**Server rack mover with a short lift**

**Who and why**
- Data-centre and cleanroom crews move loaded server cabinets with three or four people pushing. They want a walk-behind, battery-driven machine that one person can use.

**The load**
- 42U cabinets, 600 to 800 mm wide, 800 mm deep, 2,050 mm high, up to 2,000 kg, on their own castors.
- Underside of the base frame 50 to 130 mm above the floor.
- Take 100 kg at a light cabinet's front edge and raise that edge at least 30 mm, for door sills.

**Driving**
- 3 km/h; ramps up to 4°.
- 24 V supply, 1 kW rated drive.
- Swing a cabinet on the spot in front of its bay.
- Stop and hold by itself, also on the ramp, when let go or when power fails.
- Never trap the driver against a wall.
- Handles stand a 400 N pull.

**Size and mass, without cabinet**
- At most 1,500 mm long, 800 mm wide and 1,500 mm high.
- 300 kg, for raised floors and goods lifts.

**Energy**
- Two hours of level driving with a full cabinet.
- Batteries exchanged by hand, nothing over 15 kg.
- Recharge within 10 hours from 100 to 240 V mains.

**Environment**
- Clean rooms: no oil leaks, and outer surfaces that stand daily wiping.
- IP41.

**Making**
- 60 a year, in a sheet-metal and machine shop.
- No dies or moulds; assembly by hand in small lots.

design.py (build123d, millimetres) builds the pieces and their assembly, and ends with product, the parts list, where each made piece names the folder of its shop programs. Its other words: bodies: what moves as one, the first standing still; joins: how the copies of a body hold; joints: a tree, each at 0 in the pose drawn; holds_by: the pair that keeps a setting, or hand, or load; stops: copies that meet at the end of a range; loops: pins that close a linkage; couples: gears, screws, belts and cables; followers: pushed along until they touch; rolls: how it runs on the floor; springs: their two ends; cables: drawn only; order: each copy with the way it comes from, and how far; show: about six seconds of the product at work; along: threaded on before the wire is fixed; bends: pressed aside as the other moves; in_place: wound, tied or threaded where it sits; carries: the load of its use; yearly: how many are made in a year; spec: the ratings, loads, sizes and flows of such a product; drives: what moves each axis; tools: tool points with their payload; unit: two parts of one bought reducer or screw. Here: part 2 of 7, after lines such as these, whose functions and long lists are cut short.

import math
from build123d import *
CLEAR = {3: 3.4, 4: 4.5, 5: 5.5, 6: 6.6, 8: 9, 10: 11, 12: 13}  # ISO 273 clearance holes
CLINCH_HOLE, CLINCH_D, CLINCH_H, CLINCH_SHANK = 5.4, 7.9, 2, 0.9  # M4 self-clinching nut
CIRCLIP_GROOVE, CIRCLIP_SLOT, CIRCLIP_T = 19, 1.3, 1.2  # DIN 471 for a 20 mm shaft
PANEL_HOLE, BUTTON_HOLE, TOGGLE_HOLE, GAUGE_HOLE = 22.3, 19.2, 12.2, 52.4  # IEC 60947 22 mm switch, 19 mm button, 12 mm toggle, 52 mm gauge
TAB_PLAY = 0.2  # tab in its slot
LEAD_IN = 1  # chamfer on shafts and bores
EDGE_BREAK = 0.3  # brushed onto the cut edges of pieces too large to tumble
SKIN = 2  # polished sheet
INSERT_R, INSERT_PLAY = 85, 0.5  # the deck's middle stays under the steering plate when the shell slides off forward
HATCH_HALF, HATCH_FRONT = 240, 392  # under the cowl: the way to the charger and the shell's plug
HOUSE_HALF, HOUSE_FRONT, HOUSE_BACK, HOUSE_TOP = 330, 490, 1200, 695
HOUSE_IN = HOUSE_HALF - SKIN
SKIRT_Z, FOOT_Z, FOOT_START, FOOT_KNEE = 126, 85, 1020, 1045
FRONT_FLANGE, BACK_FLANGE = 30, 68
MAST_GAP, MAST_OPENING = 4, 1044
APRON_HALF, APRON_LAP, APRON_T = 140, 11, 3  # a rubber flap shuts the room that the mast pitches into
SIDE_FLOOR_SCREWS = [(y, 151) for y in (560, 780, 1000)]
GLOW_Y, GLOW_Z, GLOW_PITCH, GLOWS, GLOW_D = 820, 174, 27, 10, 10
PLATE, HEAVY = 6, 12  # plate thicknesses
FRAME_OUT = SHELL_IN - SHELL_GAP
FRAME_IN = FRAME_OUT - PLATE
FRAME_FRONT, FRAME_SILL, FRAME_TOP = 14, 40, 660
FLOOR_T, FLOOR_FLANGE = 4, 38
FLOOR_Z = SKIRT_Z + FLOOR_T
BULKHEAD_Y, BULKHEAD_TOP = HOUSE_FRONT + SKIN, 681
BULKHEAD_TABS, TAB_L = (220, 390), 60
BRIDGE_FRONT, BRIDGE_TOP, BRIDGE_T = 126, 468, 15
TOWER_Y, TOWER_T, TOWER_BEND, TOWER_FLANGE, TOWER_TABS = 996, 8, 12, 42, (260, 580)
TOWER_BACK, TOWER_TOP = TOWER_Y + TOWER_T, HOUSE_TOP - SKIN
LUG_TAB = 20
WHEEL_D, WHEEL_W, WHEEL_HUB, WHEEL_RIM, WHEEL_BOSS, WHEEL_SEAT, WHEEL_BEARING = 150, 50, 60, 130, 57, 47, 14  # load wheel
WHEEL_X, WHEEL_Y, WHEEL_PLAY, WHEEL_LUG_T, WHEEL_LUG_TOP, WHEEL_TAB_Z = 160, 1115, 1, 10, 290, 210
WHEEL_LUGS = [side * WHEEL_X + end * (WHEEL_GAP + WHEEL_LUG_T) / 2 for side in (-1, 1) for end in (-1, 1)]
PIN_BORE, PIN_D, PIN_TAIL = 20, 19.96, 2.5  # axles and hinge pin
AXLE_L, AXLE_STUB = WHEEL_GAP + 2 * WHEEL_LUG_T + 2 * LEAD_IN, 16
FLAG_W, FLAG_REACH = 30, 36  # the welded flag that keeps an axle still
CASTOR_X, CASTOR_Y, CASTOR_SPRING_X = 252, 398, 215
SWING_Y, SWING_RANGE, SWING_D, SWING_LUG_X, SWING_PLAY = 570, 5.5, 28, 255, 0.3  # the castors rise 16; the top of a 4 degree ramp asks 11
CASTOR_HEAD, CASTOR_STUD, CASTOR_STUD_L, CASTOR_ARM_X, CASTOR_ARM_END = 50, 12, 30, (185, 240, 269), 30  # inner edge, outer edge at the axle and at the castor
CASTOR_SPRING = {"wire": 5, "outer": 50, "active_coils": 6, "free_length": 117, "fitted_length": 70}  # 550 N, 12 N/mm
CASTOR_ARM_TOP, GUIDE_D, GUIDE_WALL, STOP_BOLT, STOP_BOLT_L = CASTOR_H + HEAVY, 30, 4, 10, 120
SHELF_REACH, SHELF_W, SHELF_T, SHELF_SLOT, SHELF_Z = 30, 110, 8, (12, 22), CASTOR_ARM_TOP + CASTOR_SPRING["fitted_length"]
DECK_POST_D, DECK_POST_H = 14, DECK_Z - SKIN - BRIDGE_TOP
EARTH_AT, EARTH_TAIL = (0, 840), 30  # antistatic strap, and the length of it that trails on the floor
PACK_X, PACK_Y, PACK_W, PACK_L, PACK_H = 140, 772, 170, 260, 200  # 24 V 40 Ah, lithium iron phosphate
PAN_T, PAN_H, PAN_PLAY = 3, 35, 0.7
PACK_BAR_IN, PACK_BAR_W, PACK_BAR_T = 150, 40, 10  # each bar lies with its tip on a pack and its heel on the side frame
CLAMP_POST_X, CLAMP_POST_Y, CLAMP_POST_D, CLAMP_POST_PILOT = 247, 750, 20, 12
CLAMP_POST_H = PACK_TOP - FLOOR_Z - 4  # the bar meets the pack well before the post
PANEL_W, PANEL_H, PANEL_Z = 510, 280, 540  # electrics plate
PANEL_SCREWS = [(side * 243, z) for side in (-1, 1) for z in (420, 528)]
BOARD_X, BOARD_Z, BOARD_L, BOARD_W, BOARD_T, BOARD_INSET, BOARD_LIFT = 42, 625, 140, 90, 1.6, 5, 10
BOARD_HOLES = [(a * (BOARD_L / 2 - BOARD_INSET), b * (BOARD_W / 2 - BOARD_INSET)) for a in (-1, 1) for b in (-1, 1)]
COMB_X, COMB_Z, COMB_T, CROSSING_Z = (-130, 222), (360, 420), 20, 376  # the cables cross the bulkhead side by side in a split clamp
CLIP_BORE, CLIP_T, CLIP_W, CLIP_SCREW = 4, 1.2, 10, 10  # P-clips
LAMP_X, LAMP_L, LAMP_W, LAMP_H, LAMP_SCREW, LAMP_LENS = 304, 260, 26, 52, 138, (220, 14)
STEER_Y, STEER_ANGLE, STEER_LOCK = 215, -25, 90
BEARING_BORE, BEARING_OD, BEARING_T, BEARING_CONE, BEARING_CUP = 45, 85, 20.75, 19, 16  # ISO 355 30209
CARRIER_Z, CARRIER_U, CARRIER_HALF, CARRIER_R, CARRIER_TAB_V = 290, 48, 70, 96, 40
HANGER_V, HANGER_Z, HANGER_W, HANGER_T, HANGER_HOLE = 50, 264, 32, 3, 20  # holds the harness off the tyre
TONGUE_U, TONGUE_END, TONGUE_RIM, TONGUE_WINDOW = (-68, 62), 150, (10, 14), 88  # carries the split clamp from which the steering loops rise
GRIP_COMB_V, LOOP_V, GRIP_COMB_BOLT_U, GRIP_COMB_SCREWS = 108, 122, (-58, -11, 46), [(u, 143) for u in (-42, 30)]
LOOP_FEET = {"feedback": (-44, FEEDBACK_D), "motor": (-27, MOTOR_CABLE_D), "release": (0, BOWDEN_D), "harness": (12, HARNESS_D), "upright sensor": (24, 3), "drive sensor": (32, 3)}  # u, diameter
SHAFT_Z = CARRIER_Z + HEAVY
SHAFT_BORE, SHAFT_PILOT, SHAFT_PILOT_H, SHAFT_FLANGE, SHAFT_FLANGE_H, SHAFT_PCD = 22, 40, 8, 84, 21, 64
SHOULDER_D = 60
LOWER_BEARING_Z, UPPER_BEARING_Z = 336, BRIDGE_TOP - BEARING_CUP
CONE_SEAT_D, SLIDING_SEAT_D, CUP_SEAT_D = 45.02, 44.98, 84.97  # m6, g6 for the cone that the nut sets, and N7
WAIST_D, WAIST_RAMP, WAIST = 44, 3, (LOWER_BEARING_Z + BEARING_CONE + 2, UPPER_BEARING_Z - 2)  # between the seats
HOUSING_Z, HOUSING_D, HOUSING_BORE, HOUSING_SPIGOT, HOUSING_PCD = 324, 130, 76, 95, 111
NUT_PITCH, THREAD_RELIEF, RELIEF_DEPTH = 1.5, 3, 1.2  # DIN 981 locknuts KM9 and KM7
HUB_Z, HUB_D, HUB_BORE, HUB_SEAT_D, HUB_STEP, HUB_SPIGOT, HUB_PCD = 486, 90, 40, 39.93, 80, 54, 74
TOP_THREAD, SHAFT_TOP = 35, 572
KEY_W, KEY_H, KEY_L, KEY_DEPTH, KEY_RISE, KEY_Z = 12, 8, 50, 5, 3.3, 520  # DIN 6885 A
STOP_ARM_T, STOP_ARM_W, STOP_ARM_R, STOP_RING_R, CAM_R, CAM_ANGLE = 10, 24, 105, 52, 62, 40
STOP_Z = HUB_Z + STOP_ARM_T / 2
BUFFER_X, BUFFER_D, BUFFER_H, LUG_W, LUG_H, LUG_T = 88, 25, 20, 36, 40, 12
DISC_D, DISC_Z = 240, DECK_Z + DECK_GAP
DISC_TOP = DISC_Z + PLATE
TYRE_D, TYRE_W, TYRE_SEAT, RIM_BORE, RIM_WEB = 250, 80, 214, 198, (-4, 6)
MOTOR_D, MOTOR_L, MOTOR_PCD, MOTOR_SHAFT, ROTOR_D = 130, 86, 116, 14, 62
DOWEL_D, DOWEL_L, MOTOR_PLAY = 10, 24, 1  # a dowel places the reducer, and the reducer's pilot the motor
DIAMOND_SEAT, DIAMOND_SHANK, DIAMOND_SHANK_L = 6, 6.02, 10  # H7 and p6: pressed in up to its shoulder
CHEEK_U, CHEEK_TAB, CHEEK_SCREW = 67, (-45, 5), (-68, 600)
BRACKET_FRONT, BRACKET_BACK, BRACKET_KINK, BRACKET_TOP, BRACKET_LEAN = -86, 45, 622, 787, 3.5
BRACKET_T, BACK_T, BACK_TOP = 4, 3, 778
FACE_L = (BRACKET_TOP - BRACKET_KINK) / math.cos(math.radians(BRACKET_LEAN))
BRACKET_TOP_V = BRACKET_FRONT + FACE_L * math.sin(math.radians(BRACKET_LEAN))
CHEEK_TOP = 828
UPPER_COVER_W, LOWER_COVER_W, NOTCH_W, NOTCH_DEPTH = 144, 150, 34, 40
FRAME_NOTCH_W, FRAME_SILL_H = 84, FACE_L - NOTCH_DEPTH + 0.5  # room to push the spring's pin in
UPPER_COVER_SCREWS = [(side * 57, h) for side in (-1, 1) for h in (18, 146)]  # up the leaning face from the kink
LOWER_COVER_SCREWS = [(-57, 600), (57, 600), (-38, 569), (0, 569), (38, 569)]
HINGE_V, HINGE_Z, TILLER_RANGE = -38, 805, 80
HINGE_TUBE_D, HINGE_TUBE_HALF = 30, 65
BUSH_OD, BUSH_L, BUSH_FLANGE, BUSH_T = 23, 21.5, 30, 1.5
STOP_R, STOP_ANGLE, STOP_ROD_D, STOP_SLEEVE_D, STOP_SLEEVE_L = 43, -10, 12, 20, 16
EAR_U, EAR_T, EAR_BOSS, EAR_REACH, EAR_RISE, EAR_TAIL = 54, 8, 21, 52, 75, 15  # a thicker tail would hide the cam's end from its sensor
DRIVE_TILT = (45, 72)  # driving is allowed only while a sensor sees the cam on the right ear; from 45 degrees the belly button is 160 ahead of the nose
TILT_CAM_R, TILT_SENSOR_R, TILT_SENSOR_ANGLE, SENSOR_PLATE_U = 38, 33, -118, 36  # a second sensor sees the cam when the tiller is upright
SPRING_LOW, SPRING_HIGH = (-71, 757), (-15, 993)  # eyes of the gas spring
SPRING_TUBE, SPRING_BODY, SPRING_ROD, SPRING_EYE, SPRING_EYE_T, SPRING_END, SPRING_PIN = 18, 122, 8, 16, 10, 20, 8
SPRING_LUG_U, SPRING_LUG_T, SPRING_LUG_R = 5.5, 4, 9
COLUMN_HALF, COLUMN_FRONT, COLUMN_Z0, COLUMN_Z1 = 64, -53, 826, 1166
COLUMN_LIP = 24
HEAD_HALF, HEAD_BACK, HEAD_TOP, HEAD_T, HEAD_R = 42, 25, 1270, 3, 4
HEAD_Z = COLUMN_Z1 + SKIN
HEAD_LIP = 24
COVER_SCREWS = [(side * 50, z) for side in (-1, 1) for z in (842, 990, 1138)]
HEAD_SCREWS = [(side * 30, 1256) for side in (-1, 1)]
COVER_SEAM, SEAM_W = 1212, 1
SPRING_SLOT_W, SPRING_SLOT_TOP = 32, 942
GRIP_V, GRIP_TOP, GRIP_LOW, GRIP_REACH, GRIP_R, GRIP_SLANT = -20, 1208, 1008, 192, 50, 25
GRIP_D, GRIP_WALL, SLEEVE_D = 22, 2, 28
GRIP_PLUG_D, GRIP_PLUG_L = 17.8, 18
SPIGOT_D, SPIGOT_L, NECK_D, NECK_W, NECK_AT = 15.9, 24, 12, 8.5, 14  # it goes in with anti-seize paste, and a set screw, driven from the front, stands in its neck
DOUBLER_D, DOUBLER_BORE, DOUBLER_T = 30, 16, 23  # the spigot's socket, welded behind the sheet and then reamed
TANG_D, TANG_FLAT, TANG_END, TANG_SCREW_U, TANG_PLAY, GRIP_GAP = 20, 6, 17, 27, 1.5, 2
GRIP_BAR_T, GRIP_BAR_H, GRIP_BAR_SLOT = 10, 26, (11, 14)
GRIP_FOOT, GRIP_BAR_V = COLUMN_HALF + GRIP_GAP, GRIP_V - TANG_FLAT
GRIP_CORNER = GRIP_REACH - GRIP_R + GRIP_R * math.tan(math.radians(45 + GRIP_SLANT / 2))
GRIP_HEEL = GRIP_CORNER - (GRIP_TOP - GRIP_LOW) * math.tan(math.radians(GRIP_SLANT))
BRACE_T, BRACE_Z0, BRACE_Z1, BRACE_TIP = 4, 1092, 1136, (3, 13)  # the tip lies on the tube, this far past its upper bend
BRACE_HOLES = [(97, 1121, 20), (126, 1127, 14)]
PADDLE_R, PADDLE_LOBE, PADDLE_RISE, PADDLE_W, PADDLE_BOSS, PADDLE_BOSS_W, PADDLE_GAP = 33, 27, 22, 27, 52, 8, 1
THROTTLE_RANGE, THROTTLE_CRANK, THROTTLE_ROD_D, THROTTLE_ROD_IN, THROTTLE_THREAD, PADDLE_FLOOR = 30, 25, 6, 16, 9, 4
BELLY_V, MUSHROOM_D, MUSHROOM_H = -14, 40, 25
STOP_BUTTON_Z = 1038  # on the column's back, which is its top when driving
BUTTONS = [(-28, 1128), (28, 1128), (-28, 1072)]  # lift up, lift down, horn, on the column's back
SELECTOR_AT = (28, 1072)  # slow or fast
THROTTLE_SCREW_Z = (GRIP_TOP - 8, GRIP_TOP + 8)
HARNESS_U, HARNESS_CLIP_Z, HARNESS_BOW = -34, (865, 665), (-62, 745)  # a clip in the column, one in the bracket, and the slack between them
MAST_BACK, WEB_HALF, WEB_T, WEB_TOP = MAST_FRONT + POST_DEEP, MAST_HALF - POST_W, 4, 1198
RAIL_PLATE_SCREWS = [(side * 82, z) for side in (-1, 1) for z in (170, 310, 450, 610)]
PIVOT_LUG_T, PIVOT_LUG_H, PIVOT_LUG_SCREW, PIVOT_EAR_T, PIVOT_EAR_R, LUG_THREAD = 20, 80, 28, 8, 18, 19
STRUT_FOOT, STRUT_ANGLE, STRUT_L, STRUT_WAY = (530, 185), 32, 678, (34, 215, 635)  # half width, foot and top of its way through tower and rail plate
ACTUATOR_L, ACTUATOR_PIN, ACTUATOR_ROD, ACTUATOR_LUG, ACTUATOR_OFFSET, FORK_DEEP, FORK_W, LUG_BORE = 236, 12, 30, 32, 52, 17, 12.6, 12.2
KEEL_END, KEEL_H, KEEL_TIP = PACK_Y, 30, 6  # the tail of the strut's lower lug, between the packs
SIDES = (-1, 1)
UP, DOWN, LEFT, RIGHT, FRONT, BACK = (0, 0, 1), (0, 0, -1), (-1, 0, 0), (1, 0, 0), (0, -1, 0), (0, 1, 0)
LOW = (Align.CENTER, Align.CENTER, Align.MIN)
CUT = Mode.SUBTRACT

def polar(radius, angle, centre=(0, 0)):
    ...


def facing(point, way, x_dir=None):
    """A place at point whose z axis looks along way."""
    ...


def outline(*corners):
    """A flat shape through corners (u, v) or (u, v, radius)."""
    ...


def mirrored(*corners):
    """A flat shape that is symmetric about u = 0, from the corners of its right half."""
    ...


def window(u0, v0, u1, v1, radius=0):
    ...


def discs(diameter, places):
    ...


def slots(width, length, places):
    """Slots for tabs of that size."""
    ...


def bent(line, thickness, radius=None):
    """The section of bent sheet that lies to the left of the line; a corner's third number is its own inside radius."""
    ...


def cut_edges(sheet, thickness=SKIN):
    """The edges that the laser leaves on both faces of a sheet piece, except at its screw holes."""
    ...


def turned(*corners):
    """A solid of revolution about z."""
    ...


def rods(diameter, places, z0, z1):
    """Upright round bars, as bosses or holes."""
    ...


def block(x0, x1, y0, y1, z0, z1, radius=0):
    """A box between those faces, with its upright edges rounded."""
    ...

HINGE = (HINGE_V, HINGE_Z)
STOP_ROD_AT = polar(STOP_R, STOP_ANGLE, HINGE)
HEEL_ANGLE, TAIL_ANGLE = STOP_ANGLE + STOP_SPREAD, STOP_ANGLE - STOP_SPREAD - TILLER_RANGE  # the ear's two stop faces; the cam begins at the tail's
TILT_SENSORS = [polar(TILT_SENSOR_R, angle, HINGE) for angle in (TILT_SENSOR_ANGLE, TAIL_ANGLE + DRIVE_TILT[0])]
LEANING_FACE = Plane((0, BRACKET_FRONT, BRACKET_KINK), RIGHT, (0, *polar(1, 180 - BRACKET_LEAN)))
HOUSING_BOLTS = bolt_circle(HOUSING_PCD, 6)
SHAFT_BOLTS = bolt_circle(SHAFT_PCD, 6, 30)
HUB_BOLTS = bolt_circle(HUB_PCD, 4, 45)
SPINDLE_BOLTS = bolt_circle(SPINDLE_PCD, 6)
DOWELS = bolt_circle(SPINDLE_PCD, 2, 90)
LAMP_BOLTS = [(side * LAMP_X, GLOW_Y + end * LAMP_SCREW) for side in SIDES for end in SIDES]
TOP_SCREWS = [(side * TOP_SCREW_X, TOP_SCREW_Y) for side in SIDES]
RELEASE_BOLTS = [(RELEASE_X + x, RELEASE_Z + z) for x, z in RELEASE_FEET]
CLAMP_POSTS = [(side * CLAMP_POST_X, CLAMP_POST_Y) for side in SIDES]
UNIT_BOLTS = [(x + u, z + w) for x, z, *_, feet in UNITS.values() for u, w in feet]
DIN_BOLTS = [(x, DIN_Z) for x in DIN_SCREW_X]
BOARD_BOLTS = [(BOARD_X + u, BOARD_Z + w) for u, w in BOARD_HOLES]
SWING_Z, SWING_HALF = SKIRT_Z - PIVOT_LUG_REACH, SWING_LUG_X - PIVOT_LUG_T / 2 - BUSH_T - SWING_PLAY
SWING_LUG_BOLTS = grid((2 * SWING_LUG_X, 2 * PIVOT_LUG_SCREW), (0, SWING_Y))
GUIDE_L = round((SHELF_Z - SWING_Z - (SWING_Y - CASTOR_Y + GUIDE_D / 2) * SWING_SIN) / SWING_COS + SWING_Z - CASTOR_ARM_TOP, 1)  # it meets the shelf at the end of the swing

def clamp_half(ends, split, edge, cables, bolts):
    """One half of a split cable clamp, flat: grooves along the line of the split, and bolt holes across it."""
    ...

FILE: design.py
def strut_way():
    """The opening in the tower and the rail plate through which the strut and the pitch spring ride."""
    half, foot, top = STRUT_WAY
    return window(-half, foot, half, top, 15)


def make_tower():
    with BuildPart() as tower:
        with BuildSketch(Plane.YZ):
            add(bent([(TOWER_FLANGE, TOWER_TOP), (0, TOWER_TOP), (0, FLOOR_Z)], TOWER_T, TOWER_BEND))
        extrude(amount=FRAME_IN, both=True)
        with BuildSketch(Plane.XZ):
            with Locations(*[(0, z) for z in TOWER_TABS]):
                Rectangle(2 * FRAME_OUT, TAB_L)
        extrude(amount=-TOWER_T)
        with BuildSketch(Plane.XZ):
            for side in SIDES:
                add(window(side * 110, 330, side * 240, 595, 25))
            add(strut_way())
            add(slots(WHEEL_LUG_T, 2 * LUG_TAB, [(x, WHEEL_TAB_Z) for x in WHEEL_LUGS]))
            add(discs(CLEAR[8], RAIL_PLATE_SCREWS))
            add(discs(5, RELEASE_BOLTS))
        extrude(amount=-TOWER_T, mode=CUT)
        add(rods(4, [(x, y - TOWER_Y) for x, y in TOP_SCREWS], TOWER_TOP - TOWER_T, TOWER_TOP), mode=CUT)
        add(block(-APRON_HALF - 2, APRON_HALF + 2, MAST_OPENING - APRON_LAP - TOWER_Y - 1, 2 * TOWER_FLANGE, TOWER_TOP - TOWER_T, TOWER_TOP, 4), mode=CUT)  # room for the apron
    return tower.part


def make_floor(edge_break=EDGE_BREAK):
    start = HOUSE_FRONT + FRONT_FLANGE + 2
    with BuildPart() as floor:
        with BuildSketch(Plane.XZ.offset(-start)):
            add(bent([(-HOUSE_IN, FLOOR_FLANGE), (-HOUSE_IN, 0), (HOUSE_IN, 0), (HOUSE_IN, FLOOR_FLANGE)], FLOOR_T))
        extrude(amount=start - FOOT_START)
        with BuildSketch():
            add(window(-FRAME_OUT, BULKHEAD_Y, FRAME_OUT, start))
        extrude(amount=FLOOR_T)
        with BuildSketch():
            with Locations(*[(side * PACK_X, PACK_Y) for side in SIDES]):
                RectangleRounded(PACK_W - 50, PACK_L - 50, 20)
            with Locations(*[(side * LAMP_X, GLOW_Y) for side in SIDES]):
                SlotOverall(LAMP_LENS[0] + 1, LAMP_LENS[1] + 1, rotation=90)
            add(discs(CLAMP_POST_PILOT + TAB_PLAY, CLAMP_POSTS))
            add(discs(4, LAMP_BOLTS + [EARTH_AT]))
            add(discs(CLEAR[8], SWING_LUG_BOLTS))
            add(slots(HEAVY, LUG_TAB, [(0, STRUT_FOOT[0])]))
        extrude(amount=FLOOR_T, mode=CUT)
        with BuildSketch(Plane.YZ):
            add(discs(4, [(y, z - SKIRT_Z) for y, z in SIDE_FLOOR_SCREWS]))
        extrude(amount=HOUSE_IN, both=True, mode=CUT)
        if edge_break:
            chamfer(cut_edges(floor.part, FLOOR_T), edge_break)
    return floor.part


def make_wheel_lug():
    reach = WHEEL_Y - TOWER_BACK
    with BuildPart() as lug:
        with BuildSketch(Plane.YZ):
            add(outline((0, FLOOR_Z), (FOOT_START - TOWER_BACK + 6, FLOOR_Z, 4), (reach - 25, FRAME_SILL, 20), (reach + 30, FRAME_SILL, 20), (reach + 30, 120, 20), (15, WHEEL_LUG_TOP, 10), (0, WHEEL_LUG_TOP)))
            with Locations((0, WHEEL_TAB_Z)):
                Rectangle(2 * TOWER_T, 2 * LUG_TAB)
            add(discs(PIN_BORE, [(reach, WHEEL_D / 2)]), mode=CUT)
            add(discs(6, [(reach, WHEEL_D / 2 + FLAG_REACH)]), mode=CUT)
        extrude(amount=WHEEL_LUG_T / 2, both=True)
    return lug.part


def make_castor_shelf():
    """About the spring, which it seats. The stop bolt swings in its slot."""
    wall, (width, length) = FRAME_IN - CASTOR_SPRING_X, SHELF_SLOT
    with BuildPart() as shelf:
        with BuildSketch():
            add(outline((wall, -SHELF_W / 2), (wall, SHELF_W / 2), (-SHELF_REACH, SHELF_REACH, 15), (-SHELF_REACH, -SHELF_REACH, 15)))
            with Locations((wall, 0)):
                Rectangle(2 * PLATE, TAB_L)
            with Locations((0, (length - width) / 2)):
                SlotOverall(length, width, rotation=90, mode=CUT)
        extrude(amount=SHELF_T / 2, both=True)
    return shelf.part


SWING_END = SWING_LUG_X + PIVOT_LUG_T / 2 + LEAD_IN
CASTOR_AXLE = [(0, -SWING_END), (PIN_D / 2, -SWING_END, LEAD_IN), (PIN_D / 2, -SWING_HALF), (SWING_D / 2, -SWING_HALF, 0.5),
               (SWING_D / 2, SWING_HALF, 0.5), (PIN_D / 2, SWING_HALF), (PIN_D / 2, SWING_END, LEAD_IN), (0, SWING_END)]


def make_castor_axle():
    with BuildPart() as axle:
        add(turned(*CASTOR_AXLE))
    return axle.part


def make_castor_arm():
    """Its root is welded to the axle from above and below."""
    (inner, root_outer, outer), root, tip = CASTOR_ARM_X, SWING_Y - SWING_D / 2, CASTOR_Y - CASTOR_ARM_END
    with BuildPart() as arm:
        with BuildSketch():
            add(outline((inner, root), (inner, tip, 20), (outer, tip, 12), (outer, CASTOR_Y + CASTOR_ARM_END, 30), (root_outer, root - CASTOR_ARM_END, 30), (root_outer, root)))
            add(discs(CLEAR[CASTOR_STUD], [(CASTOR_X, CASTOR_Y)]), mode=CUT)
            add(discs(STOP_BOLT, [(CASTOR_SPRING_X, CASTOR_Y)]), mode=CUT)
        extrude(amount=HEAVY / 2, both=True)
    return arm.part


def bush_tube(length):
    """The section of a tube that takes a flanged bush in each end."""
    return [(HINGE_TUBE_D / 2, -length / 2, 0.5), (HINGE_TUBE_D / 2, length / 2, 0.5), (BUSH_OD / 2, length / 2, 0.5), (BUSH_OD / 2, -length / 2, 0.5)]


def make_castor_guide():
    """It stands on the arm inside the spring."""
    return sawn_tube(GUIDE_D, GUIDE_WALL, GUIDE_L)


def coil(sizes):
    """The room that a coil spring takes as fitted."""
    outer, length = sizes["outer"] / 2, sizes["fitted_length"]
    with BuildPart() as spring:
        Cylinder(outer, length, align=LOW)
        Cylinder(outer - sizes["wire"], length, align=LOW, mode=CUT)
    return spring.part


def make_castor_spring():
    return coil(CASTOR_SPRING)


def make_actuator_lug():
    """About the strut's lower pin. It stands in the corner of floor and bulkhead. The strut points above that corner, and a keel along the floor keeps the lug from tipping."""
    wall, tail, drop, nose = BULKHEAD_Y + PLATE - STRUT_FOOT[0], KEEL_END - STRUT_FOOT[0], FLOOR_Z - STRUT_FOOT[1], FORK_DEEP - 0.5
    with BuildPart() as lug:
        with BuildSketch(Plane.YZ):
            add(outline((wall, drop), (tail, drop), (tail, drop + KEEL_TIP), (nose, drop + KEEL_H, 10), (nose, nose, nose - 0.1), (-nose, nose, 10), (wall, -2)))
            with Locations((0, drop)):
                Rectangle(LUG_TAB, 2 * FLOOR_T)
            Circle(LUG_BORE / 2, mode=CUT)
        extrude(amount=HEAVY / 2, both=True)
    return lug.part


def bridge_lug(thread):
    with BuildPart() as lug:
        with BuildSketch(Plane.XZ):
            add(mirrored((LUG_TAB / 2, -BRIDGE_T), (LUG_TAB / 2, 0), (LUG_W / 2, 0), (LUG_W / 2, LUG_H, 8)))
            add(discs(thread, [(0, STOP_Z - BRIDGE_TOP)]), mode=CUT)
        extrude(amount=-LUG_T)
    return lug.part


def make_buffer_lug():
    return bridge_lug(6)


def make_sensor_lug():
    return bridge_lug(12)


def make_pack_pan():
    half_w, half_l = PACK_W / 2 + PAN_PLAY + PAN_T, PACK_L / 2 + PAN_PLAY + PAN_T
    corner = 2 * PAN_T + 6  # open corners drain the pan
    with BuildPart() as pan:
        with BuildSketch(Plane.XZ):
            add(bent([(-half_w, PAN_H), (-half_w, 0), (half_w, 0), (half_w, PAN_H)], PAN_T))
        extrude(amount=half_l - corner, both=True)
        with BuildSketch(Plane.YZ):
            add(bent([(-half_l, PAN_H), (-half_l, 0), (half_l, 0), (half_l, PAN_H)], PAN_T))
        extrude(amount=half_w - corner, both=True)
    return pan.part


CLAMP_POST = [(0, -FLOOR_T), (CLAMP_POST_PILOT / 2, -FLOOR_T, 0.5), (CLAMP_POST_PILOT / 2, 0), (CLAMP_POST_D / 2, 0), (CLAMP_POST_D / 2, CLAMP_POST_H, LEAD_IN), (0, CLAMP_POST_H)]
CLAMP_POST_THREAD = 28


def make_clamp_post():
    with BuildPart() as post:
        add(turned(*CLAMP_POST))
        add(rods(10, [(0, 0)], CLAMP_POST_H - CLAMP_POST_THREAD, CLAMP_POST_H), mode=CUT)
    return post.part


def make_pack_bar():
    """About its post. Loosened, it swings aside and frees the pack."""
    with BuildPart() as bar:
        with BuildSketch():
            add(window(PACK_BAR_IN - CLAMP_POST_X, -PACK_BAR_W / 2, FRAME_OUT - CLAMP_POST_X, PACK_BAR_W / 2, 8))
            Circle(CLEAR[10] / 2, mode=CUT)
        extrude(amount=PACK_BAR_T)
    return bar.part


DECK_POST_STUD, DECK_POST_THREAD, DECK_POST_NECK = 14, 12, 6.2
DECK_POST = [(0, -DECK_POST_STUD), (4, -DECK_POST_STUD, 0.8), (4, -2.5), (DECK_POST_NECK / 2, -2.5), (DECK_POST_NECK / 2, 0), (DECK_POST_D / 2, 0), (DECK_POST_D / 2, DECK_POST_H, 0.5), (0, DECK_POST_H)]
TOMMY_HOLE = 5  # to tighten the post


def make_deck_post():
    with BuildPart() as post:
        add(turned(*DECK_POST))
        add(rods(5, [(0, 0)], DECK_POST_H - DECK_POST_THREAD, DECK_POST_H), mode=CUT)
        with Locations(facing((0, 0, DECK_POST_H / 2), RIGHT)):
            Cylinder(TOMMY_HOLE / 2, 2 * DECK_POST_D, mode=CUT)
    return post.part


AXLE = [(0, -PLATE), (AXLE_STUB / 2, -PLATE, LEAD_IN), (AXLE_STUB / 2, 0), (PIN_D / 2, 0), (PIN_D / 2, AXLE_L, LEAD_IN), (0, AXLE_L)]


def circlip_groove(z):
    """DIN 471 groove, from z upward."""
    return turned((CIRCLIP_GROOVE / 2, z), (PIN_BORE, z), (PIN_BORE, z + CIRCLIP_SLOT), (CIRCLIP_GROOVE / 2, z + CIRCLIP_SLOT))


def make_wheel_axle():
    with BuildPart() as axle:
        add(turned(*AXLE))
    return axle.part


def make_axle_flag():
    with BuildPart() as flag:
        with BuildSketch(Plane.YZ):
            SlotCenterPoint((0, FLAG_REACH / 2), (0, 0), FLAG_W)
            add(discs(AXLE_STUB + TAB_PLAY, [(0, 0)]), mode=CUT)
            add(discs(CLEAR[6], [(0, FLAG_REACH)]), mode=CUT)
        extrude(amount=PLATE / 2, both=True)
    return flag.part


def make_electrics_plate():
    with BuildPart() as plate:
        with BuildSketch(Plane.XZ):
            with Locations((0, PANEL_Z)):
                RectangleRounded(PANEL_W, PANEL_H, 8)
            add(discs(CLEAR[6], PANEL_SCREWS), mode=CUT)
            add(discs(4, UNIT_BOLTS + DIN_BOLTS), mode=CUT)
            add(discs(3, BOARD_BOLTS), mode=CUT)
        extrude(amount=PLATE)
    return plate.part


def make_interface_board():
    with BuildPart() as board:
        with BuildSketch():
            Rectangle(BOARD_L, BOARD_W)
            add(discs(3.2, BOARD_HOLES), mode=CUT)
        extrude(amount=BOARD_T)
    return board.part


# ================================================================ steering
HOUSING_SHOULDER, LOWER_CUP_Z = BRIDGE_TOP - BRIDGE_T, LOWER_BEARING_Z + BEARING_T
HOUSING_OUTSIDE = [(HOUSING_D / 2, HOUSING_Z, LEAD_IN), (HOUSING_D / 2, HOUSING_SHOULDER, LEAD_IN), (HOUSING_SPIGOT / 2, HOUSING_SHOULDER), (HOUSING_SPIGOT / 2, BRIDGE_TOP, LEAD_IN)]
HOUSING_INSIDE = [(CUP_SEAT_D / 2, BRIDGE_TOP, LEAD_IN), (CUP_SEAT_D / 2, UPPER_BEARING_Z), (HOUSING_BORE / 2, UPPER_BEARING_Z),
                  (HOUSING_BORE / 2, LOWER_CUP_Z), (CUP_SEAT_D / 2, LOWER_CUP_Z), (CUP_SEAT_D / 2, HOUSING_Z, LEAD_IN)]
BOLT_THREAD = 21  # depth of the M8 holes in housing and hub


def make_steering_housing():
    with BuildPart() as housing:
        add(turned(*HOUSING_OUTSIDE, *HOUSING_INSIDE))
        add(rods(8, HOUSING_BOLTS, HOUSING_SHOULDER - BOLT_THREAD, HOUSING_SHOULDER), mode=CUT)
    return housing.part


SHAFT_FOOT, SHAFT_COLLAR = SHAFT_Z - SHAFT_PILOT_H, SHAFT_Z + SHAFT_FLANGE_H
SHAFT_RELIEFS = [(BEARING_BORE / 2 - RELIEF_DEPTH, BRIDGE_TOP), (TOP_THREAD / 2 - RELIEF_DEPTH, DISC_TOP - THREAD_RELIEF - 1)]  # radius, from z
SHAFT = [(SHAFT_BORE / 2, SHAFT_FOOT, LEAD_IN), (SHAFT_PILOT / 2, SHAFT_FOOT, LEAD_IN), (SHAFT_PILOT / 2, SHAFT_Z), (SHAFT_FLANGE / 2, SHAFT_Z, LEAD_IN), (SHAFT_FLANGE / 2, SHAFT_COLLAR, LEAD_IN),
         (SHOULDER_D / 2, SHAFT_COLLAR), (SHOULDER_D / 2, LOWER_BEARING_Z, LEAD_IN), (CONE_SEAT_D / 2, LOWER_BEARING_Z), (CONE_SEAT_D / 2, WAIST[0]), (WAIST_D / 2, WAIST[0] + WAIST_RAMP),
         (WAIST_D / 2, WAIST[1] - WAIST_RAMP), (SLIDING_SEAT_D / 2, WAIST[1]), (SLIDING_SEAT_D / 2, BRIDGE_TOP),
         (BEARING_BORE / 2, BRIDGE_TOP + THREAD_RELIEF), (BEARING_BORE / 2, HUB_Z, LEAD_IN), (HUB_SEAT_D / 2, HUB_Z), (HUB_SEAT_D / 2, SHAFT_RELIEFS[1][1], LEAD_IN),
         (TOP_THREAD / 2, SHAFT_RELIEFS[1][1]), (TOP_THREAD / 2, SHAFT_TOP, LEAD_IN), (SHAFT_BORE / 2, SHAFT_TOP, LEAD_IN)]

def make_steering_shaft():
    with BuildPart() as shaft:
        add(turned(*SHAFT))
        for radius, z in SHAFT_RELIEFS:
            add(turned((radius, z), (HUB_D / 2, z), (HUB_D / 2, z + THREAD_RELIEF), (radius, z + THREAD_RELIEF)), mode=CUT)
        with BuildSketch(Plane.YZ.offset(HUB_BORE / 2 - KEY_DEPTH)):  # DIN 6885 keyway
            with Locations((0, KEY_Z)):
                SlotOverall(KEY_L, KEY_W, rotation=90)
        extrude(amount=KEY_H, mode=CUT)
        add(rods(8, SHAFT_BOLTS, SHAFT_Z, SHAFT_Z + SHAFT_THREAD), mode=CUT)
    return shaft.part


SHAFT_THREAD = 18
HUB_OUTSIDE = [(HUB_STEP / 2, HUB_Z, LEAD_IN), (HUB_STEP / 2, HUB_Z + STOP_ARM_T), (HUB_D / 2, HUB_Z + STOP_ARM_T), (HUB_D / 2, DISC_Z, LEAD_IN), (HUB_SPIGOT / 2, DISC_Z), (HUB_SPIGOT / 2, DISC_TOP, LEAD_IN)]
HUB_INSIDE = [(HUB_BORE / 2, DISC_TOP, 0.5), (HUB_BORE / 2, HUB_Z, 0.5)]


def make_steering_hub():
    with BuildPart() as hub:
        add(turned(*HUB_OUTSIDE, *HUB_INSIDE))
        add(block(0, HUB_BORE / 2 + KEY_RISE, -KEY_W / 2, KEY_W / 2, HUB_Z, DISC_TOP), mode=CUT)
        add(rods(8, HUB_BOLTS, DISC_Z - BOLT_THREAD, DISC_Z), mode=CUT)
    return hub.part


def make_stop_arm():
    with BuildPart() as arm:
        with BuildSketch():
            Circle(CAM_R)  # the cam tells the sensor that the wheel runs nearly straight
            add(outline((0, 0), polar(2 * CAM_R, -90 - CAM_ANGLE), polar(2 * CAM_R, -90 + CAM_ANGLE)), mode=Mode.INTERSECT)
            Circle(STOP_RING_R)
            add(mirrored((STOP_ARM_W / 2, 0), (STOP_ARM_W / 2, STOP_ARM_R, 3)))
            Circle((HUB_STEP + TAB_PLAY) / 2, mode=CUT)
        extrude(amount=STOP_ARM_T)
    return arm.part


def make_carrier_top():
    left, right = TONGUE_U
    with BuildPart() as top:
        with BuildSketch():
            add(outline((-55, -40, 20), (20, -CARRIER_HALF - 5, 20), (CARRIER_U + 28, -CARRIER_HALF - 5, 8), (CARRIER_U + 28, CARRIER_HALF + 5, 8), (right, TONGUE_WINDOW, 8),
                        (right, TONGUE_END, 4), (left, TONGUE_END, 4), (left, TONGUE_WINDOW, 40)))
            add(window(left + TONGUE_RIM[0], TONGUE_WINDOW, right - TONGUE_RIM[0], TONGUE_END - TONGUE_RIM[1], 6), mode=CUT)  # passes the cables' plugs
            add(discs(5, GRIP_COMB_SCREWS), mode=CUT)
            Circle((SHAFT_PILOT + TAB_PLAY) / 2, mode=CUT)
            add(discs(CLEAR[8], SHAFT_BOLTS), mode=CUT)
            add(slots(HEAVY, 1.5 * LUG_TAB, [(CARRIER_U + HEAVY / 2, side * CARRIER_TAB_V) for side in SIDES]), mode=CUT)
        extrude(amount=HEAVY)
    return top.part


def make_steering_comb():
    """The fixed half of the clamp that holds each cable upright, clear of the tyre, where its loop to the chassis begins."""
    with BuildPart() as comb:
        add(clamp_half(TONGUE_U, LOOP_V, TONGUE_END, LOOP_FEET.values(), GRIP_COMB_BOLT_U))
        add(rods(CLEAR[5], GRIP_COMB_SCREWS, 0, COMB_T), mode=CUT)
    return comb.part


def make_steering_clamp():
    return clamp_half(TONGUE_U, LOOP_V, GRIP_COMB_V, LOOP_FEET.values(), GRIP_COMB_BOLT_U)


def make_harness_hanger():
    with BuildPart() as hanger:
        with BuildSketch(Plane.XZ):
            Circle(HANGER_W / 2)
            add(window(-HANGER_W / 2, 0, HANGER_W / 2, CARRIER_Z - HANGER_Z))
            Circle(HANGER_HOLE / 2, mode=CUT)
        extrude(amount=-HANGER_T)
    return hanger.part


def make_carrier_side():
    rise = CARRIER_Z - TYRE_D / 2
    with BuildPart() as side:
        with BuildSketch():
            Circle(CARRIER_R)
            add(mirrored((CARRIER_R, 0), (CARRIER_HALF, rise)))
            with Locations(*[(way * CARRIER_TAB_V, rise) for way in SIDES]):
                Rectangle(1.5 * LUG_TAB, 2 * HEAVY)
            Circle(MOTOR_D / 2 + MOTOR_PLAY, mode=CUT)
            add(discs(DOWEL_D, DOWELS[:1]), mode=CUT)
            add(discs(DIAMOND_SEAT, DOWELS[1:]), mode=CUT)
            add(discs(CLEAR[10], SPINDLE_BOLTS), mode=CUT)
        extrude(amount=HEAVY)
    return side.part


# ================================================================ hinge bracket: stainless plate, TIG welded
def make_steering_plate():
    with BuildPart() as plate:
        with BuildSketch():
            Circle(DISC_D / 2)
            Circle((HUB_SPIGOT + TAB_PLAY) / 2, mode=CUT)
            add(discs(CLEAR[8], HUB_BOLTS), mode=CUT)
            add(slots(PLATE, CHEEK_TAB[1] - CHEEK_TAB[0], [(side * (CHEEK_U + PLATE / 2), sum(CHEEK_TAB) / 2) for side in SIDES]), mode=CUT)
        extrude(amount=PLATE)
    return plate.part


def make_bracket_cheek():
    with BuildPart() as cheek:
        with BuildSketch(Plane.YZ):
            add(outline((BRACKET_FRONT, DISC_TOP), (BRACKET_BACK, DISC_TOP), (BRACKET_BACK, BACK_TOP + 5, 15), (STOP_ROD_AT[0] + 10, CHEEK_TOP, 25),
                        (HINGE_V - 24, CHEEK_TOP, 18), (BRACKET_TOP_V, BRACKET_TOP), (BRACKET_FRONT, BRACKET_KINK)))
            add(window(CHEEK_TAB[0], DISC_Z + 0.5, CHEEK_TAB[1], DISC_TOP))
            add(discs(PIN_BORE, [HINGE]), mode=CUT)
            add(discs(CLEAR[6], [STOP_ROD_AT]), mode=CUT)
            add(discs(4, [CHEEK_SCREW]), mode=CUT)
        extrude(amount=PLATE / 2, both=True)
    return cheek.part


def make_bracket_frame():
    with BuildPart() as frame:
        with BuildSketch(Plane.YZ):
            add(bent([(BRACKET_TOP_V, BRACKET_TOP), (BRACKET_FRONT, BRACKET_KINK), (BRACKET_FRONT, DISC_TOP)], BRACKET_T, 5))
        extrude(amount=CHEEK_U, both=True)
        with BuildSketch(LEANING_FACE):
            add(window(-FRAME_NOTCH_W / 2, FRAME_SILL_H, FRAME_NOTCH_W / 2, FACE_L + 10, 4))
            add(window(-45, 28, 45, 85, 8))  # hand hole for the harness
            add(discs(4, UPPER_COVER_SCREWS))
        extrude(amount=-BRACKET_T, mode=CUT)
        with BuildSketch(Plane.XZ.offset(-BRACKET_FRONT)):
            add(discs(4, LOWER_COVER_SCREWS))
        extrude(amount=-BRACKET_T, mode=CUT)
    return frame.part


SENSOR_PLATE_Z = (742, 772)  # where it meets the bracket's back


def make_bracket_back():
    with BuildPart() as back:
        with BuildSketch(Plane.XZ):
            add(window(-CHEEK_U, DISC_TOP, CHEEK_U, BACK_TOP))
            add(slots(BRACKET_T, LUG_TAB, [(SENSOR_PLATE_U + BRACKET_T / 2, sum(SENSOR_PLATE_Z) / 2)]), mode=CUT)
            add(discs(CLEAR[4], [(HARNESS_U - CLIP_SCREW, HARNESS_CLIP_Z[1])]), mode=CUT)
        extrude(amount=BACK_T)
    return back.part


def make_sensor_plate():
    wall = BRACKET_BACK - BACK_T
    (upright_v, upright_z), (drive_v, drive_z) = TILT_SENSORS
    with BuildPart() as plate:
        with BuildSketch(Plane.YZ):
            add(outline((wall, SENSOR_PLATE_Z[0]), (wall, SENSOR_PLATE_Z[1]), (drive_v, drive_z + 10, 20), (upright_v - 9, upright_z + 8, 6), (upright_v - 9, upright_z - 10, 6)))
            with Locations((wall, sum(SENSOR_PLATE_Z) / 2)):
                Rectangle(2 * BACK_T, LUG_TAB)
            add(discs(8, TILT_SENSORS), mode=CUT)
        extrude(amount=BRACKET_T)
    return plate.part


def make_lower_spring_lug():
    """Drawn about the spring's eye, square to the leaning face."""
    eye = LEANING_FACE.to_local_coords(Vector(0, *SPRING_LOW))
    wall, sill = eye.Z + BRACKET_T, FRAME_SILL_H - eye.Y
    with BuildPart() as lug:
        with BuildSketch(Plane.YZ):
            Circle(SPRING_LUG_R)
            add(outline((-SPRING_LUG_R, 0), (-SPRING_LUG_R, sill), (wall, sill), (wall, sill - 26), (wall + 5, sill - 26), (SPRING_LUG_R, sill), (SPRING_LUG_R, 0)))
            Circle(SPRING_PIN / 2 + 0.15, mode=CUT)
        extrude(amount=SPRING_LUG_T / 2, both=True)
    return lug.part


def make_upper_bracket_cover():
    with BuildPart() as cover:
        with BuildSketch():
            add(window(-UPPER_COVER_W / 2, 0.5, UPPER_COVER_W / 2, FACE_L, 3))
            add(window(-NOTCH_W / 2, FACE_L - NOTCH_DEPTH, NOTCH_W / 2, FACE_L + 10, 4), mode=CUT)
            add(discs(CLEAR[4], UPPER_COVER_SCREWS), mode=CUT)
        extrude(amount=SKIN)
    return cover.part


def make_lower_bracket_cover():
    with BuildPart() as cover:
        with BuildSketch(Plane.XZ):
            add(window(-LOWER_COVER_W / 2, DISC_TOP + 1, LOWER_COVER_W / 2, BRACKET_KINK - 0.5, 2))
            add(discs(CLEAR[4], LOWER_COVER_SCREWS), mode=CUT)
        extrude(amount=SKIN)
    return cover.part


STOP_ROD = [(0, -CHEEK_U), (STOP_ROD_D / 2, -CHEEK_U, 0.5), (STOP_ROD_D / 2, CHEEK_U, 0.5), (0, CHEEK_U)]
STOP_ROD_THREAD = 14


def make_stop_rod():
    with BuildPart() as rod:
        add(turned(*STOP_ROD))
        for end in SIDES:
            add(rods(6, [(0, 0)], end * CHEEK_U, end * (CHEEK_U - STOP_ROD_THREAD)), mode=CUT)
    return rod.part


HINGE_GRIP, PIVOT_GRIP = CHEEK_U + PLATE + 0.4, WEB_HALF + 0.4


def pin_section(grip):
    half = grip + CIRCLIP_SLOT + PIN_TAIL
    return [(0, -half), (PIN_D / 2, -half, LEAD_IN), (PIN_D / 2, half, LEAD_IN), (0, half)]


def grooved_pin(grip):
    with BuildPart() as pin:
        add(turned(*pin_section(grip)))
        add(circlip_groove(grip), mode=CUT)
        add(circlip_groove(-grip - CIRCLIP_SLOT), mode=CUT)
    return pin.part


def make_hinge_pin():
    return grooved_pin(HINGE_GRIP)


# ================================================================ tiller
def make_column():
    lip = COLUMN_HALF - COLUMN_LIP
    with BuildPart() as column:
        with BuildSketch(Plane.XY.offset(COLUMN_Z0)):
            add(bent([(lip, COLUMN_FRONT), (COLUMN_HALF, COLUMN_FRONT), (COLUMN_HALF, 0), (-COLUMN_HALF, 0), (-COLUMN_HALF, COLUMN_FRONT), (-lip, COLUMN_FRONT)], SKIN))
        extrude(amount=COLUMN_Z1 - COLUMN_Z0)
        with BuildSketch(Plane.XZ.offset(-COLUMN_FRONT)):
            add(discs(CLINCH_HOLE, COVER_SCREWS))
        extrude(amount=-SKIN, mode=CUT)
        with BuildSketch(Plane.XZ):
            add(discs(BUTTON_HOLE, BUTTONS))
            add(discs(PANEL_HOLE, [SELECTOR_AT, (0, STOP_BUTTON_Z)]))
            add(discs(CLEAR[4], [(HARNESS_U - CLIP_SCREW, HARNESS_CLIP_Z[0])]))
            add(slots(SPRING_LUG_T, LUG_TAB, [(side * (SPRING_LUG_U + SPRING_LUG_T / 2), SPRING_HIGH[1]) for side in SIDES]))
        extrude(amount=SKIN, mode=CUT)
        with BuildSketch(Plane.YZ):
            add(discs(TANG_D + 2 * TANG_PLAY, [(GRIP_V, GRIP_LOW)]))
            add(slots(BRACE_T + TANG_PLAY, LUG_TAB + 2 * TANG_PLAY, [(GRIP_V, (BRACE_Z0 + BRACE_Z1) / 2)]))
        extrude(amount=COLUMN_HALF, both=True, mode=CUT)
    return column.part


def make_hinge_ear():
    """About the hinge. The heel rests on the stop when the tiller is upright, the tail when it is lowered."""
    heel, tail = HEEL_ANGLE, TAIL_ANGLE
    front, back = COLUMN_FRONT + 2 * SKIN + 1 - HINGE_V, -2 * SKIN - 1 - HINGE_V
    with BuildPart() as ear:
        with BuildSketch(Plane.YZ):
            Circle(TILT_CAM_R)
            add(outline((0, 0), polar(2 * TILT_CAM_R, tail + DRIVE_TILT[0] - DRIVE_TILT[1]), polar(2 * TILT_CAM_R, tail)), mode=Mode.INTERSECT)
            Circle(EAR_BOSS)
            add(outline((0, 0), (*polar(EAR_REACH, heel), 3), (EAR_REACH - 1, 17, 4), (back, 17, 2), (back, EAR_RISE, 6), (front, EAR_RISE, 6), (front, 0)))
            add(outline((0, 0), polar(EAR_TAIL, tail - 90), (*polar(EAR_TAIL, tail - 90, polar(EAR_REACH, tail)), 4), (*polar(EAR_REACH, tail), 3)))
            Circle((HINGE_TUBE_D + TAB_PLAY) / 2, mode=CUT)
        extrude(amount=EAR_T / 2, both=True)
    return ear.part


def make_hinge_tube():
    with BuildPart() as tube:
        add(turned(*bush_tube(2 * HINGE_TUBE_HALF)))
    return tube.part


def make_upper_spring_lug():
    wall = -SKIN - SPRING_HIGH[0]
    with BuildPart() as lug:
        with BuildSketch(Plane.YZ):
            add(outline((-SPRING_LUG_R, -SPRING_LUG_R, 7), (wall, -LUG_TAB), (wall, LUG_TAB), (-SPRING_LUG_R, SPRING_LUG_R, 7)))
            with Locations((wall, 0)):
                Rectangle(2 * SKIN, LUG_TAB)
            Circle(SPRING_PIN / 2 + 0.15, mode=CUT)
        extrude(amount=SPRING_LUG_T / 2, both=True)
    return lug.part


def make_shoulder_plate():
    with BuildPart() as plate:
        with BuildSketch():
            add(mirrored((COLUMN_HALF + 2, COLUMN_FRONT, 1), (COLUMN_HALF + 2, 2, 4), (HEAD_HALF, 2), (HEAD_HALF, HEAD_BACK, HEAD_R + HEAD_T)))
            add(window(-32, -42, 32, -5, 8), mode=CUT)  # cable way
        extrude(amount=SKIN)
    return plate.part


THROTTLE_SLOT_W = THROTTLE_ROD_D + 1


def make_head_shell():
    sweep_angle = THROTTLE_RANGE - math.degrees((THROTTLE_SLOT_W - THROTTLE_ROD_D) / 2 / THROTTLE_CRANK)
    with BuildPart() as head:
        with BuildSketch(Plane.XY.offset(HEAD_Z)):
            add(bent([(HEAD_HALF, COLUMN_FRONT), (HEAD_HALF, HEAD_BACK), (-HEAD_HALF, HEAD_BACK), (-HEAD_HALF, COLUMN_FRONT)], HEAD_T, HEAD_R))
        extrude(amount=HEAD_TOP - HEAD_Z)
        with BuildSketch(Plane.YZ):
            add(discs(DOUBLER_BORE + 2 * TAB_PLAY, [(GRIP_V, GRIP_TOP)]))
            with BuildLine(mode=Mode.PRIVATE):  # its ends stop the throttle
                swing = CenterArc((GRIP_V, GRIP_TOP), THROTTLE_CRANK, -90 - sweep_angle, 2 * sweep_angle)
            SlotArc(swing, THROTTLE_SLOT_W)
        extrude(amount=HEAD_HALF, both=True, mode=CUT)
        with BuildSketch(Plane.XZ.offset(-HEAD_BACK)):
            add(discs(CLEAR[4], [(0, z) for z in THROTTLE_SCREW_Z]))
        extrude(amount=HEAD_T, mode=CUT)
    return head.part


def make_head_top():
    half, back = HEAD_HALF - HEAD_T, HEAD_BACK - HEAD_T
    with BuildPart() as top:
        with BuildSketch(Plane.YZ):
            add(bent([(back, HEAD_TOP), (COLUMN_FRONT, HEAD_TOP), (COLUMN_FRONT, HEAD_TOP - HEAD_LIP)], SKIN))
        extrude(amount=half, both=True)
        fillet(top.edges().filter_by(Axis.Z).group_by(Axis.Y)[-1], HEAD_R + 0.3)
        add(rods(PANEL_HOLE, [(0, BELLY_V)], HEAD_TOP - SKIN, HEAD_TOP), mode=CUT)
        with BuildSketch(Plane.XZ.offset(-COLUMN_FRONT)):
            add(discs(CLINCH_HOLE, HEAD_SCREWS))
        extrude(amount=-SKIN, mode=CUT)
    return top.part


def make_face_cover(edge_break=EDGE_BREAK):
    with BuildPart() as cover:
        with BuildSketch(Plane.XZ):
            add(mirrored((COLUMN_HALF, COLUMN_Z0, 3), (COLUMN_HALF, COLUMN_Z1 - 4, 4), (HEAD_HALF, HEAD_Z + 4, 4), (HEAD_HALF, COVER_SEAM - SEAM_W, 1)))
            with Locations((0, COLUMN_Z0)):
                SlotOverall(2 * (SPRING_SLOT_TOP - COLUMN_Z0), SPRING_SLOT_W, rotation=90, mode=CUT)
            add(discs(CLEAR[4], COVER_SCREWS), mode=CUT)
        extrude(amount=SKIN)
        if edge_break:
            chamfer(cut_edges(cover.part), edge_break)
    return cover.part


def make_head_cover():
    with BuildPart() as cover:
        with BuildSketch(Plane.XZ):
            add(mirrored((HEAD_HALF, COVER_SEAM, 1), (HEAD_HALF, HEAD_TOP, 3)))
            add(discs(CLEAR[4], HEAD_SCREWS), mode=CUT)
        extrude(amount=SKIN)
    return cover.part


def on_grip(past, inward=0):
    """A place on the grip's slanted leg, so far past its upper bend and so far inside its centre line."""
    return polar(past, -90 - GRIP_SLANT, polar(GRIP_R - inward, -GRIP_SLANT, (GRIP_REACH - GRIP_R, GRIP_TOP - GRIP_R)))


def make_grip_brace():
    """Its tip is welded to the grip's tube, and its tab stands with play in the column."""
    root = COLUMN_HALF + GRIP_GAP / 2
    with BuildPart() as brace:
        with BuildSketch(Plane.XZ):
            add(outline((root, BRACE_Z0), on_grip(BRACE_TIP[1], GRIP_D / 2), on_grip(BRACE_TIP[0], GRIP_D / 2), (root, BRACE_Z1)))
            with Locations((COLUMN_HALF, (BRACE_Z0 + BRACE_Z1) / 2)):
                Rectangle(4 * SKIN, LUG_TAB)
            for u, z, diameter in BRACE_HOLES:
                add(discs(diameter, [(u, z)]), mode=CUT)
        extrude(amount=BRACE_T / 2, both=True)
    return brace.part


def grip_loop(outer, inner, *corners):
    with BuildPart() as loop:
        with BuildLine(Plane.XZ) as path:
            FilletPolyline(*corners, radius=GRIP_R)
        with BuildSketch(Plane((corners[0][0], 0, corners[0][1]), z_dir=RIGHT)):
            Circle(outer / 2)
            Circle(inner / 2, mode=CUT)
        sweep(path=path.line)
    return loop.part


def make_grip_tube():
    return grip_loop(GRIP_D, GRIP_D - 2 * GRIP_WALL, (HEAD_HALF, GRIP_TOP), (GRIP_CORNER, GRIP_TOP), (GRIP_HEEL, GRIP_LOW), (GRIP_FOOT, GRIP_LOW))


GRIP_PLUG = [(0, -SPIGOT_L), (SPIGOT_D / 2, -SPIGOT_L, LEAD_IN), (SPIGOT_D / 2, 0), (GRIP_PLUG_D / 2, 0), (GRIP_PLUG_D / 2, GRIP_PLUG_L, 0.5), (0, GRIP_PLUG_L)]
NECK = (-NECK_AT - NECK_W / 2, -NECK_AT + NECK_W / 2)


def make_grip_plug():
    """Welded into the tube's end on the bench; the seam is dressed flush."""
    with BuildPart() as plug:
        add(turned(*GRIP_PLUG))
        add(turned((NECK_D / 2, NECK[0]), (GRIP_D, NECK[0]), (GRIP_D, NECK[1]), (NECK_D / 2, NECK[1])), mode=CUT)
    return plug.part


TANG_L = GRIP_FOOT - TANG_END
GRIP_TANG = [(0, -TANG_L), (TANG_D / 2, -TANG_L, LEAD_IN), (TANG_D / 2, 0), *GRIP_PLUG[3:]]


def make_grip_tang():
    """Welded into the tube's lower end. Its flat looks along x."""
    with BuildPart() as tang:
        add(turned(*GRIP_TANG))
        add(block(TANG_FLAT, TANG_D, -TANG_D, TANG_D, -TANG_L, -GRIP_GAP), mode=CUT)
        with Locations(facing((0, 0, TANG_SCREW_U - GRIP_FOOT), RIGHT)):
            Cylinder(4, 2 * TANG_D, mode=CUT)
    return tang.part


def make_grip_bar():
    """Welded between the column's sides, which so take the grips' load in their own plane."""
    with BuildPart() as bar:
        with BuildSketch(Plane.XZ):
            Rectangle(2 * (COLUMN_HALF - SKIN), GRIP_BAR_H)
            with Locations(*[(side * TANG_SCREW_U, 0) for side in SIDES]):
                SlotOverall(GRIP_BAR_SLOT[1], GRIP_BAR_SLOT[0], mode=CUT)
        extrude(amount=GRIP_BAR_T)
    return bar.part


DOUBLER = [(DOUBLER_D / 2, 0, 0.5), (DOUBLER_D / 2, DOUBLER_T, 0.5), (DOUBLER_BORE / 2, DOUBLER_T, 0.5), (DOUBLER_BORE / 2, 0, 0.5)]
DOUBLER_SCREW_Z = NECK_AT - HEAD_T


def make_grip_doubler():
    with BuildPart() as doubler:
        add(turned(*DOUBLER))
        with Locations(facing((0, 0, DOUBLER_SCREW_Z), RIGHT)):
            Cylinder(4, DOUBLER_D, align=LOW, mode=CUT)
    return doubler.part


def make_paddle():
    """About the grip's axis z; its thumb lobe points along y."""
    with BuildPart() as paddle:
        with BuildSketch():
            flank = math.degrees(math.asin((PADDLE_R - PADDLE_LOBE) / PADDLE_RISE))
            Circle(PADDLE_R)
            add(discs(2 * PADDLE_LOBE, [(0, PADDLE_RISE)]))
            add(mirrored(polar(PADDLE_R, flank), polar(PADDLE_LOBE, flank, (0, PADDLE_RISE))))
        extrude(amount=PADDLE_W)
        fillet(paddle.edges().group_by(Axis.Z)[-1], 5)
        with Locations((0, 0, PADDLE_W)):
            Cylinder(PADDLE_BOSS / 2, PADDLE_BOSS_W, align=LOW)
        fillet(paddle.edges().group_by(Axis.Z)[-1], 5)
        bore, width = GRIP_D / 2 + 0.3, PADDLE_W + PADDLE_BOSS_W
        add(turned((0, 0), (bore + LEAD_IN, 0), (bore, LEAD_IN), (bore, width - LEAD_IN), (bore + LEAD_IN, width), (0, width)), mode=CUT)
        add(rods(THROTTLE_ROD_D + 0.4, [(0, -THROTTLE_CRANK)], 0, THROTTLE_ROD_IN), mode=CUT)
        with Locations((0, -THROTTLE_CRANK, width)):
            CounterBoreHole(CLEAR[3] / 2, 3.1, width - THROTTLE_ROD_IN - PADDLE_FLOOR)
        add(rods(20, [(0, PADDLE_RISE + 8)], 0, PADDLE_W - 6), mode=CUT)  # cored
    return paddle.part


THROTTLE_ROD_HALF = HEAD_HALF + PADDLE_GAP + THROTTLE_ROD_IN
THROTTLE_ROD = [(0, -THROTTLE_ROD_HALF), (THROTTLE_ROD_D / 2, -THROTTLE_ROD_HALF, 0.5), (THROTTLE_ROD_D / 2, THROTTLE_ROD_HALF, 0.5), (0, THROTTLE_ROD_HALF)]


def make_throttle_rod():
    with BuildPart() as rod:
        add(turned(*THROTTLE_ROD))
        for end in SIDES:
            add(rods(3, [(0, 0)], end * THROTTLE_ROD_HALF, end * (THROTTLE_ROD_HALF - THROTTLE_THREAD)), mode=CUT)
    return rod.part


# ================================================================ drive shell: laser welded and polished
def insert_outline(play):
    with BuildSketch() as shape:
        add(discs(2 * (INSERT_R + play), [(0, STEER_Y)]))
        add(window(-INSERT_R - play, STEER_Y, INSERT_R + play, HATCH_FRONT + play))
    return shape.sketch
